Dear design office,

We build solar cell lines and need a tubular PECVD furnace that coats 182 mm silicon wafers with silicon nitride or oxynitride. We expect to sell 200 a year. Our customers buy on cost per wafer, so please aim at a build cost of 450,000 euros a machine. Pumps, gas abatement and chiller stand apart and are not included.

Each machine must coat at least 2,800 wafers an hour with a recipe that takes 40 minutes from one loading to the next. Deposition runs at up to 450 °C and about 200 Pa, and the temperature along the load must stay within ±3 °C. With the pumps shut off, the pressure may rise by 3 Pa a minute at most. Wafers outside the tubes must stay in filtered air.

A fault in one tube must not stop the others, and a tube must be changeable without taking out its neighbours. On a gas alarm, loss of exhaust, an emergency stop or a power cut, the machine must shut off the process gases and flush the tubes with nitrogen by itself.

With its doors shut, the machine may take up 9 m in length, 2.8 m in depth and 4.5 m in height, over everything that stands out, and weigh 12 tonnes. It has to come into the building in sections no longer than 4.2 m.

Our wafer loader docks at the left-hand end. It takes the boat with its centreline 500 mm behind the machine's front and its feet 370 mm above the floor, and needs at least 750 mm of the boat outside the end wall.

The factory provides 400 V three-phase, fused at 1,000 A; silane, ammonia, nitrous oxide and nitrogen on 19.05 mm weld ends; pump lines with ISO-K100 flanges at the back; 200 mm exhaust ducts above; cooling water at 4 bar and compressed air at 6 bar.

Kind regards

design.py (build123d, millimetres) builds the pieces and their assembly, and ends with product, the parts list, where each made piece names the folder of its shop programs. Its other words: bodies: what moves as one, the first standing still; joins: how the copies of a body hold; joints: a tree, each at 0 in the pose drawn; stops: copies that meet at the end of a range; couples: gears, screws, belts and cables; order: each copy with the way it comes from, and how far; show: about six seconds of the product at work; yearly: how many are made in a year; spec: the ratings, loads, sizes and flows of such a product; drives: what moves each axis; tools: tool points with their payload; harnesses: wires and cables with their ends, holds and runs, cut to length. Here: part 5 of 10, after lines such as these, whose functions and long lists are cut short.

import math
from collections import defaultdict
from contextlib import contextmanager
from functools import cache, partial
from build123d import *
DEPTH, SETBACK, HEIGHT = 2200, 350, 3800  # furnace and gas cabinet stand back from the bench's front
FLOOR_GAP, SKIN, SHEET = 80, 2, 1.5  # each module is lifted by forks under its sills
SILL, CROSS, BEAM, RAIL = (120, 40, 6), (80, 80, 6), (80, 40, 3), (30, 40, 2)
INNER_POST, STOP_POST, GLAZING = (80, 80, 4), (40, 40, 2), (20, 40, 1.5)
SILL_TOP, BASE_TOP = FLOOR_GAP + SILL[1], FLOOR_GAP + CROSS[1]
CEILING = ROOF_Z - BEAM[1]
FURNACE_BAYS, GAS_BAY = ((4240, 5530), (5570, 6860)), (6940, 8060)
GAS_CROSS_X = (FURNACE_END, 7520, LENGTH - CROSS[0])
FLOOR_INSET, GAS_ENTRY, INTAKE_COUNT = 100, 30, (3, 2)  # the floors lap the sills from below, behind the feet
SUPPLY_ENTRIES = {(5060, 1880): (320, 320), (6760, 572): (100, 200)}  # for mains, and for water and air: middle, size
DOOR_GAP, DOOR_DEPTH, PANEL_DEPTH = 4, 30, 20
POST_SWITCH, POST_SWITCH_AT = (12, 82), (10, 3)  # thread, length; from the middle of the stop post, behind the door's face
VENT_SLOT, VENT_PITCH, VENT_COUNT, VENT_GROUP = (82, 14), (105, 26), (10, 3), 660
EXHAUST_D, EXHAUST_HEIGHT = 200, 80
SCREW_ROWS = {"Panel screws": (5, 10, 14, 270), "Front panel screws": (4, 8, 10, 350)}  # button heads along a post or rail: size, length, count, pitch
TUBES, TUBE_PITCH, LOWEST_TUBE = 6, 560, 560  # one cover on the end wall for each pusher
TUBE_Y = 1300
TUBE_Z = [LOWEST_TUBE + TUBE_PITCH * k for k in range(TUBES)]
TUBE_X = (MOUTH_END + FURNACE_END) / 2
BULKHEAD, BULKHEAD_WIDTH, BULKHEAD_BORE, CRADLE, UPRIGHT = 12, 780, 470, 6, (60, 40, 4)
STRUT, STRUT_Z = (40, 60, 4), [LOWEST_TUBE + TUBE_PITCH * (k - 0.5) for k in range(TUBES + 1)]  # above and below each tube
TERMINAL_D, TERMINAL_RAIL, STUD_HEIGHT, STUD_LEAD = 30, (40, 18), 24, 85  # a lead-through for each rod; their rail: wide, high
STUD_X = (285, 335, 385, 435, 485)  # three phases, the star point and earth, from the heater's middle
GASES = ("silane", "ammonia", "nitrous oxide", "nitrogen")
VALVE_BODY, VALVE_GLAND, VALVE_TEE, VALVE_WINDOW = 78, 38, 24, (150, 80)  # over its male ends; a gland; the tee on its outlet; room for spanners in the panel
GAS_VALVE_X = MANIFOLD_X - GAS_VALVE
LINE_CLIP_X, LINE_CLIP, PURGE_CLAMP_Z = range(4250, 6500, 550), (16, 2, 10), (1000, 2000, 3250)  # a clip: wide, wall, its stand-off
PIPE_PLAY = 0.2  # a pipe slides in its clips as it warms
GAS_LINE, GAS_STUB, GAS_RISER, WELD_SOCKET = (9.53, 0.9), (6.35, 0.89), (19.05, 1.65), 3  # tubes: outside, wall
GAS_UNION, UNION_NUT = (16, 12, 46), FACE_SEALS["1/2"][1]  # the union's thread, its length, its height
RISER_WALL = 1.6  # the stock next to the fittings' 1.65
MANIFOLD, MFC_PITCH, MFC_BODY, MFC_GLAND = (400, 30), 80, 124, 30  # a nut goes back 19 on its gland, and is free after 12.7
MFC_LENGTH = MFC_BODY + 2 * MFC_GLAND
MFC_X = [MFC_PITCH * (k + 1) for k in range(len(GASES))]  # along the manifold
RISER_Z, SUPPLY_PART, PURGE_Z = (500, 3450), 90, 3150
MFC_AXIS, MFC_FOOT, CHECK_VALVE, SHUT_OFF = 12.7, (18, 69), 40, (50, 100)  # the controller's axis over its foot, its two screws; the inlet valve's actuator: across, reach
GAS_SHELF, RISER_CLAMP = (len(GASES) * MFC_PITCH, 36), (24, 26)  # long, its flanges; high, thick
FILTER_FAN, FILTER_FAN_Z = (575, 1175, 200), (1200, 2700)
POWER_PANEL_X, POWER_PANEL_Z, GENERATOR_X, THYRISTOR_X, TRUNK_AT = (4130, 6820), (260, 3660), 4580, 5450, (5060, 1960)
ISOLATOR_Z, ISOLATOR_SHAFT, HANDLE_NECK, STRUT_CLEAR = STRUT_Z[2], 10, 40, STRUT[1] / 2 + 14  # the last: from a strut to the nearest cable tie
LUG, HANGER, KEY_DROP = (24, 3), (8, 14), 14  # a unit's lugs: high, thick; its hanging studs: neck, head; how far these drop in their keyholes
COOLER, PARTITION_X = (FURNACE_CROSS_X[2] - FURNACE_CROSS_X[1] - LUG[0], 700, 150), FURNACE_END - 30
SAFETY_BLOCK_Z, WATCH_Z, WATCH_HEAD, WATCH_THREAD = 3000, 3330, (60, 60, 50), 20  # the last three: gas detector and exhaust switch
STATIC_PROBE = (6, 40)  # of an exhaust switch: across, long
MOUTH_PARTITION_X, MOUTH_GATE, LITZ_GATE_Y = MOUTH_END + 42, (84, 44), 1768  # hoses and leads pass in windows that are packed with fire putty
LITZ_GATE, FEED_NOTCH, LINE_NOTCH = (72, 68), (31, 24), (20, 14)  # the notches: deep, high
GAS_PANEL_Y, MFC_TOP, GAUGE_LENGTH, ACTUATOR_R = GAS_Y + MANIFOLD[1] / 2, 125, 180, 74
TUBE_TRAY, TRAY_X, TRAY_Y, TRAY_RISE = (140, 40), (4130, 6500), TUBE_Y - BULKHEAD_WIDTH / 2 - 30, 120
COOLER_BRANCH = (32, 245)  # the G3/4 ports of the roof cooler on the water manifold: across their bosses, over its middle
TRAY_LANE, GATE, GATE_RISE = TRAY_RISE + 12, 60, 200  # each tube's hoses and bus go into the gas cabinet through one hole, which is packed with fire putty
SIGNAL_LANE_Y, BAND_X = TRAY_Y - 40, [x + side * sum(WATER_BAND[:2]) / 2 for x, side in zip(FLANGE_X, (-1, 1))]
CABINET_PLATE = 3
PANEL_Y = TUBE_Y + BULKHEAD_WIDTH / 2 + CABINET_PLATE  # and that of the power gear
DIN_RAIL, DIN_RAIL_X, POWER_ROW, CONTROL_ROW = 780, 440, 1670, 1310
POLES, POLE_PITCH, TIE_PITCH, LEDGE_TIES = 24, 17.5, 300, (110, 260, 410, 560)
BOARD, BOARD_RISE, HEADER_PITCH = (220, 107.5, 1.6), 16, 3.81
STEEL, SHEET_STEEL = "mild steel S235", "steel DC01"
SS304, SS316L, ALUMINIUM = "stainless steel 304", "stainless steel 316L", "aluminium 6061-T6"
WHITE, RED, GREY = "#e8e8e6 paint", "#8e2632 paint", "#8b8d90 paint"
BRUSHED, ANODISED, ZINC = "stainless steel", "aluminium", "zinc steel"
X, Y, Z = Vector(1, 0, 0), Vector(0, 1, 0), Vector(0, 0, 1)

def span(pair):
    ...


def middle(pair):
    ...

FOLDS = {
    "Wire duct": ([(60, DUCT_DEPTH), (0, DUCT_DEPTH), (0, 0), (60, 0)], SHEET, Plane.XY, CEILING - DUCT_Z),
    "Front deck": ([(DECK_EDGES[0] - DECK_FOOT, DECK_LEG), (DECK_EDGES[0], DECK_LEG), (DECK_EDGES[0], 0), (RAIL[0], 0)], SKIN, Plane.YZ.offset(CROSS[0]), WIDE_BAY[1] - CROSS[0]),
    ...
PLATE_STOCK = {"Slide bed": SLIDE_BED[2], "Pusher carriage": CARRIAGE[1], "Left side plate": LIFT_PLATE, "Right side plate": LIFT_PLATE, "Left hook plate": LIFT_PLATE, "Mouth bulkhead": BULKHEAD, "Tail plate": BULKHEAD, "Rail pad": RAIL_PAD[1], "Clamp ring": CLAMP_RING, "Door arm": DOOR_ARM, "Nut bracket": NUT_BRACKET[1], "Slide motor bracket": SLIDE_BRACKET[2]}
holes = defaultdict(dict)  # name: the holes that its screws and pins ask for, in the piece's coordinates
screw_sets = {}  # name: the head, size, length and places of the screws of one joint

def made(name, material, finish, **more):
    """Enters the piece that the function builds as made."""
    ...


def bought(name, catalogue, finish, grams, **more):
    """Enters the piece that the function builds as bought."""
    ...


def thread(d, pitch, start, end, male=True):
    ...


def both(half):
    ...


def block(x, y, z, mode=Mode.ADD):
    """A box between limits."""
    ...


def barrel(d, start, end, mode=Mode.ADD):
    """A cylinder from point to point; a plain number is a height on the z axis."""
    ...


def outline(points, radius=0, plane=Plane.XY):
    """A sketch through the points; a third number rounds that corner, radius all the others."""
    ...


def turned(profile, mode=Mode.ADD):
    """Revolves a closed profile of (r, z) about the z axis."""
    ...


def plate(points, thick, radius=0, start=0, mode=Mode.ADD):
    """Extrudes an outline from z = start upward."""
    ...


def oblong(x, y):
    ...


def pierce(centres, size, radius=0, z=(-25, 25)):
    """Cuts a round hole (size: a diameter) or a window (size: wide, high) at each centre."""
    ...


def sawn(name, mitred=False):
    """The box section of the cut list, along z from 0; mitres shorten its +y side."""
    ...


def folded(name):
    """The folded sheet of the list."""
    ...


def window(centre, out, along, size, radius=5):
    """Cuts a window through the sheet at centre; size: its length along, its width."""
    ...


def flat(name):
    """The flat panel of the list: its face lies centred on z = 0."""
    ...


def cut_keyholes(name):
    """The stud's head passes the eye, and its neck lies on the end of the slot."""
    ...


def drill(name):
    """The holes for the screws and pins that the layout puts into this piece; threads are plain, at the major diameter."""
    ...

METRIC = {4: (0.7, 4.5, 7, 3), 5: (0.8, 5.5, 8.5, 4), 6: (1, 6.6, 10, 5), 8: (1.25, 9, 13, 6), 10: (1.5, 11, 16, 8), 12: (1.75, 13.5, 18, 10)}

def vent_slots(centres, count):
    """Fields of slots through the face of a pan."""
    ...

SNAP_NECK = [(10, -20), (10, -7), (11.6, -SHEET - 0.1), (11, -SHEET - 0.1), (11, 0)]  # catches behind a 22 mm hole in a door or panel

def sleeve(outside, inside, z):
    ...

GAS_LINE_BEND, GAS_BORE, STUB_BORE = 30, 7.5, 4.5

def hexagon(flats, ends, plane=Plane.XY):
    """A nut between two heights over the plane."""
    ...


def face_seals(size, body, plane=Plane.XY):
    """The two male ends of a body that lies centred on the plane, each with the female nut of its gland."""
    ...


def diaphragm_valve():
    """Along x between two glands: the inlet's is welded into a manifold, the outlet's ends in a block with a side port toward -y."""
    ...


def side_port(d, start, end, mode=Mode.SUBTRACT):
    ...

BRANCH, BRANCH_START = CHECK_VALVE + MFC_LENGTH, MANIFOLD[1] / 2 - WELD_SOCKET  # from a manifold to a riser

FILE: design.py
@bought("Alarm purge valve", "pneumatic diaphragm valve, normally open, 316L, 1/2 metal face seals with a 12.7 weld gland and a 6.35 weld elbow", "#3f7d4a paint", 750, material=SS316L)
def make_alarm_purge_valve():
    """Air holds it shut. On a gas alarm, a stop, or loss of air or power its spring lets nitrogen into the fifth riser, and so into every tube."""
    with BuildPart() as piece:
        diaphragm_valve()
        side_port(GAS_STUB[0], BRANCH_START, BRANCH_START + BRANCH, Mode.ADD)
        side_port(STUB_BORE, 0, BRANCH_START + BRANCH)
    return piece.part


def check_branch(start):
    """A tube from a manifold (z = 0) to a riser, with a check valve from this height on."""
    barrel(GAS_STUB[0], 0, BRANCH)
    barrel(20, start, start + 18)
    barrel(STUB_BORE, 0, BRANCH, Mode.SUBTRACT)


@bought("Purge restrictors", f"set of {TUBES} all-welded check valves with a 20 l/min orifice, 316L, 6.35 weld ends", "chrome", 420, material=SS316L)
def make_purge_restrictors():
    """They open from the fifth riser to the gas lines, and keep the tubes apart. They stand as one item"""
    with BuildPart() as piece, Locations(*[(0, z) for z in TUBE_Z]):
        check_branch(12)
    return piece.part


@bought("Flow controller", "mass flow controller with shut-off valve, 316L, 124 over its 1/4 male face seals, with nuts and 6.35 weld glands, 24 V 7 W", "#c9ccd1 paint", 1100, material=SS316L)
def make_flow_controller():
    with BuildPart() as piece:
        barrel(GAS_STUB[0], *both(MFC_LENGTH / 2))
        block(both(14), both(MFC_AXIS), both(40))
        block(both(16), (MFC_AXIS, MFC_TOP), both(38))
        face_seals("1/4", MFC_BODY)
        barrel(GAS_STUB[0] - 2 * GAS_STUB[1], *both(MFC_LENGTH / 2), Mode.SUBTRACT)
        drill("Flow controller")
    return piece.part


@bought("Check valves", f"set of {len(GASES)} all-welded check valves, 316L, 6.35 weld ends", "chrome", 160, material=SS316L)
def make_check_valves():
    """They keep one gas out of another's line. Those of one tube stand as one item"""
    with BuildPart() as piece, Locations(*[(x, 0) for x in MFC_X]):
        barrel(GAS_STUB[0], 0, CHECK_VALVE)
        barrel(20, 12, CHECK_VALVE - 10)
        barrel(STUB_BORE, 0, CHECK_VALVE, Mode.SUBTRACT)
    return piece.part


def hand_branch(check_at):
    """A branch with a lockable hand valve in its middle."""
    with Locations((0, 0, BRANCH - MFC_LENGTH / 2)):
        block(both(14), both(MFC_AXIS), both(20))
        barrel(22, (0, 0, 0), (0, 45, 0))
        barrel(40, (0, 45, 0), (0, 62, 0))
    check_branch(check_at)


@bought("Purge valve", "lockable diaphragm purge valve with a check valve that opens toward the riser, 316L, 6.35 weld ends", "#3f7d4a paint", 380, material=SS316L)
def make_purge_valve():
    """Shut in use. Opened, it sweeps a process gas's riser from its top through the flow controllers to the pumps."""
    with BuildPart() as piece:
        hand_branch(BRANCH - 36)
        barrel(GAS_STUB[0], *[BRANCH - MFC_LENGTH / 2 + z for z in both(5)])  # its shut seat
    return piece.part


@bought("Purge feed valve", "lockable diaphragm valve with a check valve that opens toward the manifold, 316L, 6.35 weld ends", "#e0b020 paint", 380, material=SS316L)
def make_purge_feed_valve():
    """Locked open: it feeds the purge manifold from the nitrogen riser."""
    with BuildPart() as piece:
        hand_branch(12)
    return piece.part


@made("Gas shelf", SS304, BRUSHED)
def make_gas_shelf():
    """Welded to the gas panel: the flow controllers stand on it, and the risers are clamped to its front."""
    with BuildPart() as piece:
        folded("Gas shelf")
        drill("Gas shelf")
    return piece.part


CLAMP_SCREWS = [(n * MFC_PITCH, 0) for n in (-1, 0, 1)]


@bought("Riser clamp", "four-way tube clamp for 19.05 tubes at 80, aluminium, with three M5 screws", ANODISED, 430, material=ALUMINIUM, threads=[thread(5, METRIC[5][0], (*spot, 0), (*spot, -4)) for spot in CLAMP_SCREWS])
def make_riser_clamp():
    """With its screws it stands as one item"""
    r, (high, thick) = GAS_RISER[0] / 2, RISER_CLAMP
    with BuildPart() as piece:
        block(both(GAS_SHELF[0] / 2), both(high / 2), (0, thick))
        with GridLocations(MFC_PITCH, 0, len(GASES), 1):
            block(both(r), both(high), (0, r), Mode.SUBTRACT)
            barrel(2 * r, (0, -high, r), (0, high, r), Mode.SUBTRACT)
        with Locations(*CLAMP_SCREWS):
            barrel(5, -4, 0)
            barrel(METRIC[5][2], thick, thick + 5)
    return piece.part


RISER_BORE = GAS_RISER[0] - 2 * GAS_RISER[1]


@made("Gas riser", SS316L, BRUSHED)
def make_gas_riser():
    with BuildPart() as piece:
        sleeve(GAS_RISER[0], GAS_RISER[0] - 2 * RISER_WALL, (0, span(RISER_Z)))
        drill("Gas riser")
    return piece.part


@bought("Riser caps", "pair of weld caps 19.05, 316L", "chrome", 40, material=SS316L)
def make_riser_caps():
    with BuildPart() as piece:
        barrel(GAS_RISER[0], -10, 0)
        barrel(GAS_RISER[0], span(RISER_Z), span(RISER_Z) + 10)
    return piece.part


PURGE_RISER_X = GAS_VALVE_X + VALVE_TEE / 2


PURGE_STAND = PURGE_RISER_X - PARTITION_X - CABINET_PLATE
PURGE_STUDS = [thread(6, METRIC[6][0], *[(-PURGE_STAND - x, 0, z - RISER_Z[0]) for x in (0, CABINET_PLATE)]) for z in PURGE_CLAMP_Z]


@bought("Purge riser clamps", f"set of {len(PURGE_CLAMP_Z)} forked pipe guides for 19.05 tube on stand-offs with M6 studs", BRUSHED, 330, material=SS304, threads=PURGE_STUDS)
def make_purge_riser_clamps():
    """Screwed into the partition, they steady the fifth riser across its branches, and stand as one item"""
    d = GAS_RISER[0] + PIPE_PLAY
    with BuildPart() as piece, Locations(*[(0, 0, z - RISER_Z[0]) for z in PURGE_CLAMP_Z]):
        barrel(GAS_RISER[0] + 8, *both(10))
        barrel(12, (-PURGE_STAND, 0, 0), (0, 0, 0))
        barrel(6, (-PURGE_STAND - CABINET_PLATE, 0, 0), (0, 0, 0))
        barrel(d, *both(10), Mode.SUBTRACT)
        block(both(d / 2), (-d, 0), both(10), Mode.SUBTRACT)
    return piece.part


@bought("Gas line clips", f"set of {TUBES * len(LINE_CLIP_X)} stainless ring clips for 9.53 tube on stand-offs, M5", BRUSHED, 2200)
def make_gas_line_clips():
    """They hang each gas line from the tray above it, and stand as one item"""
    (wide, wall, post), d = LINE_CLIP, GAS_LINE[0] + PIPE_PLAY
    with BuildPart() as clip:
        barrel(d + 2 * wall, *[(x, 0, 0) for x in both(wide / 2)])
        barrel(post, 0, TRAY_RISE)
        barrel(d, *[(x, 0, 0) for x in both(wide)], Mode.SUBTRACT)
    with BuildPart() as piece:
        with Locations(*[(x, 0, z) for x in LINE_CLIP_X for z in TUBE_Z]):
            add(clip.part)
        drill("Gas line clips")
    return piece.part


def supply_part(body, knob=None):
    """A part of a gas supply, between weld ends along z; knob: across, how far toward the doors."""
    barrel(GAS_RISER[0], 0, SUPPLY_PART)
    barrel(body, 22, SUPPLY_PART - 22)
    if knob:
        barrel(26, (0, 0, SUPPLY_PART / 2), (0, 20 - knob[1], SUPPLY_PART / 2))
        barrel(knob[0], (0, 20 - knob[1], SUPPLY_PART / 2), (0, -knob[1], SUPPLY_PART / 2))
    barrel(RISER_BORE, 0, SUPPLY_PART, Mode.SUBTRACT)


@bought("Hand valve", "lockable diaphragm hand valve, 316L, 19.05 weld ends", "#b3202a paint", 700, material=SS316L)
def make_hand_valve():
    with BuildPart() as piece:
        supply_part(38, (50, 80))
    return piece.part


@bought("Inlet valve", "pneumatic emergency shut-off diaphragm valve, normally closed, 316L, 19.05 weld ends", "#3d6fb0 paint", 900, material=SS316L)
def make_inlet_valve():
    """Its spring cuts the supply ahead of regulator and riser on a gas alarm, loss of exhaust or an emergency stop."""
    with BuildPart() as piece:
        supply_part(38, SHUT_OFF)
    return piece.part


@bought("Gas regulator", "pressure regulator 1.4 bar, 316L, 19.05 weld ends", "chrome", 1100, material=SS316L)
def make_gas_regulator():
    with BuildPart() as piece:
        supply_part(50, (56, 120))
    return piece.part


@bought("Gas filter", "sintered in-line gas filter, 316L, 19.05 weld ends", "chrome", 300, material=SS316L)
def make_gas_filter():
    with BuildPart() as piece:
        supply_part(34)
    return piece.part


@bought("Pressure sensor", "pressure transducer 6 bar, 316L, 19.05 weld end, 24 V", "chrome", 200, material=SS316L)
def make_pressure_sensor():
    r = GAS_RISER[0] / 2
    with BuildPart() as piece:
        turned([(RISER_BORE / 2, 0), (r, 0), (r, 25), (14, 25), (14, SUPPLY_PART), (0, SUPPLY_PART), (0, 25), (RISER_BORE / 2, 25)])
    return piece.part


def notch_partition(side, heights, size):
    """Through the flange on the upright, and into the web."""
    for z in heights:
        block(both(UPRIGHT[0]), [side * (BULKHEAD_WIDTH / 2 + y) for y in (0, size[0])], [z + up for up in both(size[1] / 2)], Mode.SUBTRACT)


@made("Front partition", SHEET_STEEL, WHITE)
def make_front_partition():
    """Shuts the gas cabinet off from the furnace; the gas lines pass through notches in its edge."""
    with BuildPart() as piece:
        folded("Front partition")
        notch_partition(-1, TUBE_Z, LINE_NOTCH)
        drill("Front partition")
    return piece.part


@made("Rear partition", SHEET_STEEL, WHITE)
def make_rear_partition():
    with BuildPart() as piece:
        folded("Rear partition")
        drill("Rear partition")
    return piece.part


@made("Front mouth partition", SHEET_STEEL, WHITE)
def make_front_mouth_partition():
    """With the bulkhead and the rear one, it shuts the exhausted mouth box off from the furnace."""
    with BuildPart() as piece:
        folded("Front mouth partition")
        notch_partition(-1, TUBE_Z, LINE_NOTCH)
        for z in TUBE_Z:
            window((0, SIGNAL_LANE_Y - TUBE_Y, z + TRAY_LANE), X, Y, MOUTH_GATE, 12)
        drill("Front mouth partition")
    return piece.part


@made("Rear mouth partition", SHEET_STEEL, WHITE)
def make_rear_mouth_partition():
    """Both RF leads of a tube pass one window, so that their fields don't heat the sheet; the bench's feed and the trip line pass notches in its edge."""
    with BuildPart() as piece:
        folded("Rear mouth partition")
        for z in STRUT_Z[:TUBES]:
            window((0, LITZ_GATE_Y - TUBE_Y, z), X, Y, LITZ_GATE, 12)
        notch_partition(1, (STRUT_Z[2] + STRUT_CLEAR, STRUT_Z[3] - STRUT_CLEAR), FEED_NOTCH)
        drill("Rear mouth partition")
    return piece.part


@made("Power panel", SHEET_STEEL, WHITE)
def make_power_panel():
    with BuildPart() as piece:
        flat("Power panel")
        pierce([(middle(POWER_PANEL_X) - TUBE_X - STUD_X[2], z + STUD_LEAD / 2 - 10 - middle(POWER_PANEL_Z)) for z in TUBE_Z], (440, 180), 15)  # to the heaters' studs
        cut_keyholes("Power panel")
        drill("Power panel")
    return piece.part


@made("Mounting plate", SHEET_STEEL, GREY)
def make_mounting_plate():
    with BuildPart() as piece:
        flat("Mounting plate")
        cut_keyholes("Mounting plate")
        drill("Mounting plate")
    return piece.part


# ================================================================ air, water and power, all
@made("Air wall", SHEET_STEEL, GREY)
def make_air_wall():
    with BuildPart() as piece:
        flat("Air wall")
        pierce([(0, z - middle((BASE_TOP, CEILING))) for z in FILTER_FAN_Z], (FILTER_FAN[0] - 40, FILTER_FAN[1] - 40), 5)
        cut_keyholes("Air wall")
        drill("Air wall")
    return piece.part


@made("Exhaust collar", SHEET_STEEL, WHITE)
def make_exhaust_collar():
    """Its tap takes the hose of an exhaust switch, or the gauge by which the flow is set."""
    with BuildPart() as piece:
        sleeve(EXHAUST_D, EXHAUST_D - 2 * SKIN, (0, EXHAUST_HEIGHT))
        drill("Exhaust collar")
    return piece.part


# Units that are fixed to a sheet by a lug above and below: wide, high, deep
UNITS = {
    "Filter fan": FILTER_FAN,
    "Roof cooler": (COOLER[1], COOLER[0], COOLER[2]),
    "RF generator": (480, 400, 270),
    "Thyristor unit": (300, 340, 220),
    "Servo drive": (130, 240, 190),
    "Water manifold": (160, 620, 90),
    "Valve island": (120, 420, 80),
    "Main isolator": (280, 320, 180),
    "Busbar trunk": (200, 3200, 140),
    "Zone controller": (200, 300, 100),
    "Safety block": (120, 260, 50),
    "Dump valve": (100, 140, 90),
}
HUNG = ("Filter fan", "Servo drive", "Busbar trunk", "RF generator", "Thyristor unit")  # the upper lug has two studs for keyholes, and the screw below locks them


def hangers(name):
    wide, high, deep = UNITS[name]
    return [(x, (high + LUG[0]) / 2) for x in both(wide / 2 - 30)]


def unit_case(name):
    wide, high, deep = UNITS[name]
    block(both(wide / 2), both(high / 2), (0, deep))
    block(both(wide / 2 - 10), both(high / 2 + LUG[0]), (0, LUG[1]))
    if name in HUNG:
        grip = CABINET_PLATE + 0.3
        with Locations(*hangers(name)):
            barrel(HANGER[0], -grip, 0)
            barrel(HANGER[1], -grip - LUG[1], -grip)
    drill(name)


def fan_rings(name, centres, d):
    """The sunk guards of a unit's fans."""
    deep = UNITS[name][2]
    with Locations(*centres):
        barrel(d, deep - 12, deep, Mode.SUBTRACT)
        barrel(d / 3, deep - 12, deep - 2)


@bought("Filter fan", "fan filter unit 1175 x 575, H14, 1000 m3/h, 230 V 150 W", ANODISED, 26000)
def make_filter_fan():
    with BuildPart() as piece:
        unit_case("Filter fan")
        fan_rings("Filter fan", [(0, 0)], 360)
    return piece.part


@bought("Roof cooler", "air to water heat exchanger 30 kW with two fans, 230 V 400 W", ZINC, 48000)
def make_roof_cooler():
    with BuildPart() as piece:
        unit_case("Roof cooler")
        fan_rings("Roof cooler", [(0, y) for y in both(COOLER[0] / 4)], 450)
    return piece.part


@bought("RF generator", "pulsed plasma generator 40 kHz 20 kW with matching transformer, 400 V", "#c9ccd1 paint", 42000)
def make_rf_generator():
    with BuildPart() as piece:
        unit_case("RF generator")
        fan_rings("RF generator", [(x, -60) for x in both(110)], 150)
    return piece.part


@bought("Thyristor unit", "thyristor controller 400 V 160 A with fuses and over-temperature contactor: three zone channels of 125 A, one of 40 A for the inner heater", "#3a3d42 paint", 13000)
def make_thyristor_unit():
    with BuildPart() as piece:
        unit_case("Thyristor unit")
        fan_rings("Thyristor unit", [(0, -70)], 120)
    return piece.part


@bought("Servo drive", "four-axis servo drive with safe torque off, 230 V 2.5 kW", "#3a3d42 paint", 4200)
def make_servo_drive():
    with BuildPart() as piece:
        unit_case("Servo drive")
    return piece.part


@bought("Water manifold", "cooling water manifold G1, flow and return, eight circuits with flow switches, the top one G3/4, 24 V", "brass", 9000)
def make_water_manifold():
    with BuildPart() as piece:
        unit_case("Water manifold")
        with GridLocations(80, 70, 2, 8):
            barrel(18, UNITS["Water manifold"][2], UNITS["Water manifold"][2] + 25)
        with Locations(*[(x, COOLER_BRANCH[1]) for x in both(40)]):
            barrel(COOLER_BRANCH[0], UNITS["Water manifold"][2], UNITS["Water manifold"][2] + 25)
    return piece.part


@bought("Valve island", "pneumatic valve island with filter regulator, 14 solenoid valves, and a bus coupler for eight device lines fused at 3 A, terminals for 10 mm2, 24 V 30 W", "#3d6fb0 paint", 4200)
def make_valve_island():
    with BuildPart() as piece:
        unit_case("Valve island")
    return piece.part


@bought("Busbar trunk", "covered busbar trunk 400 V 1000 A, five poles, with fourteen fuse switches and a plug-on adapter for the isolator", "#c9ccd1 paint", 90000)
def make_busbar_trunk():
    deep = UNITS["Busbar trunk"][2]
    with BuildPart() as piece:
        unit_case("Busbar trunk")
        with GridLocations(95, TUBE_PITCH, 2, TUBES):
            block(both(42), both(90), (deep, deep + 25))
    return piece.part


@bought("Zone controller", "temperature controller for 24 zones, type K, with a separate limiter for each and 18 profile inputs, 24 V 10 W", "#3f5663 plastic", 2700)
def make_zone_controller():
    with BuildPart() as piece:
        unit_case("Zone controller")
    return piece.part


@bought("DIN rail", f"top-hat rail 35 x 7.5 (IEC 60715), {DIN_RAIL} long", ZINC, 300)
def make_din_rail():
    half = [(13.5, 0), (13.5, 6.5), (17.5, 6.5), (17.5, 7.5), (12.5, 7.5), (12.5, 1)]
    with BuildPart() as piece:
        extrude(outline([*half, *[(-y, z) for y, z in half[::-1]]], plane=Plane.YZ), DIN_RAIL / 2, both=True)
        drill("DIN rail")
    return piece.part


# Devices on the top-hat rails: wide, high, deep, the x of their middle, their row
RAIL_GEAR = {
    "Terminal strip": (210, 60, 56, 165, POWER_ROW),
    "Drive contactor": (110, 115, 130, 330, POWER_ROW),
    "Breaker bank": (POLES * POLE_PITCH, 88, 76, 619, POWER_ROW),
    "Power supply": (125, 124, 130, 125, CONTROL_ROW),
    "Controller": (250, 110, 90, 330, CONTROL_ROW),
    "Safety relay": (90, 100, 115, 515, CONTROL_ROW),
    "Board carrier": (BOARD[0] + 6, BOARD[1] + 5, BOARD_RISE + 5, 695, CONTROL_ROW),
}
RAIL_FOOT = [(17.5, 7.5), (17.5, 6.4), (17, 6.4), (17.5, 4)]  # snaps over the top-hat rail


def rail_device(name):
    """A stepped housing, with its terminals in the faces above and below."""
    wide, high, deep = RAIL_GEAR[name][:3]
    half = [*RAIL_FOOT, (high / 2, 4), (high / 2, 0.7 * deep), (high / 4, 0.7 * deep), (high / 4, deep)]
    extrude(outline([*half, *[(-y, z) for y, z in half[::-1]]], plane=Plane.YZ), wide / 2, both=True)


@bought("Breaker bank", "miniature circuit breakers on three combs with N, 0 V and PE bars, 21 poles and three feeds, 230 V and 24 V, 2 to 20 A", "#e4e4e0 plastic", 2300)
def make_breaker_bank():
    with BuildPart() as piece:
        rail_device("Breaker bank")
    return piece.part


@bought("Drive contactor", "pair of safety contactors, 400 V 40 A, coils 24 V", "#55585c plastic", 1600)
def make_drive_contactor():
    with BuildPart() as piece:
        rail_device("Drive contactor")
    return piece.part


@bought("Power supply", "power supply 230 V to 24 V 960 W", "aluminium", 1900)
def make_power_supply():
    with BuildPart() as piece:
        rail_device("Power supply")
    return piece.part


@bought("Controller", "programmable motion and process controller with I/O slices, 24 V 40 W", "#3f5663 plastic", 1900)
def make_controller():
    with BuildPart() as piece:
        rail_device("Controller")
    return piece.part


@bought("Safety relay", "safety controller for stop button, doors and gas interlocks, 24 V 8 W", "#e0b020 plastic", 400)
def make_safety_relay():
    with BuildPart() as piece:
        rail_device("Safety relay")
    return piece.part


@bought("Terminal strip", "terminal blocks 10 mm2 with bridges, earth terminals and three 25 A fuse holders", "#9a9a98 plastic", 700)
def make_terminal_strip():
    with BuildPart() as piece:
        rail_device("Terminal strip")
    return piece.part


@bought("Board carrier", "top-hat rail carrier for a 107.5 mm board", "#3f7d4a plastic", 220, material="PA6")
def make_board_carrier():
    """The board lies on two ledges and a rib, and snaps under the lips."""
    wide, high, deep = RAIL_GEAR["Board carrier"][:3]
    edge, top = BOARD[1] / 2 + 0.1, BOARD_RISE + BOARD[2] + 0.1
    half = [*RAIL_FOOT, (high / 2, 4), (high / 2, deep), (edge + 0.5, deep), (edge - 0.6, top), (edge, top), (edge, BOARD_RISE), (edge - 2.5, BOARD_RISE), (edge - 2.5, 10), (1.5, 10), (1.5, BOARD_RISE)]
    with BuildPart() as piece:
        extrude(outline([*half, *[(-y, z) for y, z in half[::-1]]], plane=Plane.YZ), wide / 2, both=True)
        for side in both(1):
            block((side * (BOARD[0] / 2 + 0.1), side * wide / 2), both(high / 2), (10, top))
    return piece.part


@made("Interlock board", "FR4", "#1c6b3a plastic")
def make_interlock_board():
    """Chains the door switches and the stop button for the safety controller, filters the buttons and drives the lamps."""
    with BuildPart() as piece:
        plate(oblong(both(BOARD[0] / 2), both(BOARD[1] / 2)), BOARD[2])
    return piece.part


@bought("Main isolator", "four-pole moulded-case circuit breaker and isolator with rotary drive, extension shaft and a shunt trip on 24 V, 400 V 1000 A", "#3a3d42 plastic", 18000)
def make_main_isolator():
    deep = UNITS["Main isolator"][2]
    with BuildPart() as piece:
        unit_case("Main isolator")
        block(both(60), both(60), (deep, deep + 45))
        block(both(ISOLATOR_SHAFT / 2), both(ISOLATOR_SHAFT / 2), (deep, DEPTH - HANDLE_NECK + 15 - PANEL_Y - UNITS["Busbar trunk"][2]))
    return piece.part


@bought("Isolator handle", "door-coupling rotary handle for a 10 mm shaft, padlockable, frees the door only when off", "#c0281e plastic", 320)
def make_isolator_handle():
    with BuildPart() as piece:
        turned([(0, -HANDLE_NECK), (10, -HANDLE_NECK), *SNAP_NECK[1:], (0, 0)])
        plate(oblong(both(38), both(38)), 12, 8)
        barrel(36, 12, 32)
        plate(oblong(both(12), (-125, 18)), 16, 8, start=32)
        pierce([(0, 0)], (ISOLATOR_SHAFT + 2, ISOLATOR_SHAFT + 2), z=(-HANDLE_NECK, 20 - HANDLE_NECK))
    return piece.part


@bought("Gas union", "metal face-seal union, 316L, with nut, gasket, 9.53 weld gland and O-ring stud M16 x 1.5", "chrome", 140, material=SS316L, threads=[thread(GAS_UNION[0], 1.5, (0, 0, 0), (0, 0, -GAS_UNION[1]))])
def make_gas_union():
    """Parts the gas line from the mouth flange, so that this comes off."""
    stud, length, high = GAS_UNION
    with BuildPart() as piece:
        barrel(stud, -length, high)
        hexagon(UNION_NUT, (0, 8))
        hexagon(UNION_NUT, (14, 36))
        barrel(GAS_BORE, -length, high, Mode.SUBTRACT)
        barrel(GAS_LINE[0], high - WELD_SOCKET, high, Mode.SUBTRACT)
    return piece.part


# ================================================================ interlocks of the cabinets, all
@made("Front switch post", STEEL, WHITE)
def make_front_switch_post():
    with BuildPart() as piece:
        sawn("Front switch post")
        drill("Front switch post")
    return piece.part


SWITCH_NUT_AT = DOOR_DEPTH + STOP_POST[1] - POST_SWITCH_AT[1]


@bought("Cabinet switch", "inductive safety switch M12 x 1 with lock nut, two outputs, 24 V 0.5 W", "brass", 60, threads=[thread(POST_SWITCH[0], 1, (0, 0, 0), (0, 0, SWITCH_NUT_AT))])
def make_cabinet_switch():
    """Reaches through the stop post into the door's pan, and senses its steel."""
    with BuildPart() as piece:
        barrel(POST_SWITCH[0], 0, POST_SWITCH[1])
        hexagon(17, (SWITCH_NUT_AT, SWITCH_NUT_AT + 4))
    return piece.part


@bought("Safety block", "safe I/O module for the fieldbus, twelve M8 inputs and one output with two channels each, 24 V 5 W", "#e0b020 plastic", 900)
def make_safety_block():
    with BuildPart() as piece:
        unit_case("Safety block")
    return piece.part


@bought("Dump valve", "monitored two-channel 3/2 safety exhaust valve with soft start, spring return, 24 V 3 W", "#e0b020 paint", 1600)
def make_dump_valve():
    """A stop button or an open guard vents all door cylinders through it; the rod locks then keep shut doors shut."""
    with BuildPart() as piece:
        unit_case("Dump valve")
    return piece.part


WATCH_STEM = [thread(WATCH_THREAD, 1, (0, 0, 0), (0, 0, -10))]


def watch_head(probe_d, probe_length):
    """Its electronics stay on the furnace's side of the partition, and its probe reaches into the gas cabinet or the mouth box."""
    wide, high, deep = WATCH_HEAD
    plate(oblong(both(wide / 2), both(high / 2)), deep, 10)
    barrel(WATCH_THREAD, -10, 0)
    barrel(probe_d, -probe_length, 0)


@bought("Gas detector", "gas detector for silane and ammonia with duct probe M20 x 1, two alarm contacts, 24 V 3 W", "#e0b020 plastic", 320, threads=WATCH_STEM)
def make_gas_detector():
    with BuildPart() as piece:
        watch_head(18, 120)
    return piece.part


@bought("Exhaust switch", "differential pressure switch 50 Pa with static probe M20 x 1 and hose union 6, two contacts, 24 V 1 W", "#9a9a98 plastic", 180, threads=WATCH_STEM)
def make_exhaust_switch():
    with BuildPart() as piece:
        watch_head(*STATIC_PROBE)
    return piece.part


# ================================================================ floors of the cabinets, all
@made("Mouth box floor", SHEET_STEEL, WHITE)
def make_mouth_box_floor():
    with BuildPart() as piece:
        flat("Mouth box floor")
    return piece.part

@made("Furnace floor", SHEET_STEEL, WHITE)
def make_furnace_floor():
    """Keeps hands from the heaters and the power gear; the factory's supplies come up through its windows."""
    with BuildPart() as piece:
        flat("Furnace floor")
        for (x, y), size in SUPPLY_ENTRIES.items():
            pierce([(x - TUBE_X, y - middle((SETBACK, DEPTH)))], size, 10)
    return piece.part


@made("Gas cabinet floor", SHEET_STEEL, WHITE)
def make_gas_cabinet_floor():
    """The exhaust draws its air through the slots, so that it sweeps both sides of the gas panel over their full height."""
    with BuildPart() as piece:
        flat("Gas cabinet floor")
        for x in [middle(pair) + CROSS[0] / 2 for pair in zip(GAS_CROSS_X, GAS_CROSS_X[1:])]:
            vent_slots([(x - middle(GAS_BAY), y) for y in both(VENT_GROUP)], INTAKE_COUNT)
        drill("Gas cabinet floor")
    return piece.part


# ================================================================ layout: where each copy stands, what holds it, and when it goes in
places = defaultdict(list)  # piece: the places of its copies
bodies, ducts = {"frame": []}, {}
joins, joints, stops, couples, drives, tools, order = [], [], [], [], [], [], []
benches = [order]  # the lists of steps that are open: the machine's, then those of groups being built aside


def at(point, z=Z, x=None):
    """The place whose z axis points along z; unless x is given, y points up."""
    return Location(Plane(point, x or (X if abs(z.Z) > 0.99 else Z.cross(z)), z))


def numbers(vector):
    return [round(v, 4) + 0 for v in Vector(vector)]


def piece_of(copy):
    return copy.rpartition("-")[0]


def place_of(copy):
    return places[piece_of(copy)][int(copy.rpartition("-")[2]) - 1]


def copies(*names):
    return [f"{name}-{k + 1}" for name in names for k in range(len(places[name]))]


def enter(name, place, body="frame"):
    """Enters a copy, and gives its name."""
    places[name].append(place)
    bodies.setdefault(body, []).append(f"{name}-{len(places[name])}")
    return bodies[body][-1]


def step(copies, *moves, **how):
    """A step of the order; the moves lead from the place outward."""
    way = {"path": [numbers(m) for m in moves]} if len(moves) > 1 else {"from": numbers(moves[0].normalized()), "travel": round(moves[0].length)} if moves else {}
    benches[-1].append({"put": list(copies), **(way if benches[-1] else {}), **how})


def join(kind, copy, *others):
    joins.extend([copy, other, kind] for other in others)


def put(name, place, *moves, body="frame", **held):
    """Enters a copy as a step of its own; held: weld=[copies], press=[copies] and so on."""
    copy = enter(name, place, body)
    step([copy], *moves)
    for kind, others in held.items():
        join(kind, copy, *others)
    return copy


def lay_duct(copy, corner, opposite):
    """Notes the room in which a copy carries cables; the corners are in its own coordinates."""
    a, b = (Plane(place_of(copy)).from_local_coords(p) for p in (corner, opposite))
    ducts[copy] = list(map(min, a, b)), list(map(max, a, b))


def lay_channel(copy):
    corners, thick, plane, length = FOLDS[piece_of(copy)]
    lay_duct(copy, (*corners[0], 0), (*corners[2], length))


def put_unit(names, place, on, moves, *way, **how):
    """Enters the fixed and the moving part of a bought unit in one step."""
    pair = [enter(name, place, body) for name, body in zip(names, (on, moves))]
    step(pair, *way, **how)
    return pair


@contextmanager
def aside(group, *moves, **how):
    """What is put inside is built on its own, and then comes in by the moves."""
    benches.append([])
    yield
    steps, first = benches.pop(), not benches[-1]
    benches[-1].append({"group": group, "steps": steps})
    step(["@" + group], *([] if first else moves), **how)


def bore(copy, point, along, d, depth, **more):
    """Asks for a hole in a copy's piece; pitch=... taps it."""
    plane = Plane(place_of(copy))
    start = plane.to_local_coords(Vector(point))
    way = plane.to_local_coords(Vector(point) + along) - start
    depth = PLATE_STOCK.get(piece_of(copy), depth) if "pitch" in more else depth
    hole = {"at": tuple(numbers(start)), "along": tuple(numbers(way)), "d": d, "depth": depth, **more}
    holes[piece_of(copy)][hole["at"], hole["along"], d] = hole


def screw_set(name, head, d, length, points, out, body):
    across = (points[-1] - points[0]).normalized().cross(out) if name in SCREW_ROWS else None
    place, pitch = at(sum(points, Vector()) / len(points), out, across), METRIC[d][0]
    spots = screw_sets.setdefault(name, (head, d, length, [tuple(numbers(Plane(place).to_local_coords(point))) for point in points]))[-1]
    bought(name, f"set of {len(spots)} hexagon socket {head.lower()} screws, M{d}, {length} long", "steel", round(len(spots) * d * d * (length + 2 * d) / 170), threads=[thread(d, pitch, (x, y, z), (x, y, z - length)) for x, y, z in spots])
    return enter(name, place, body)
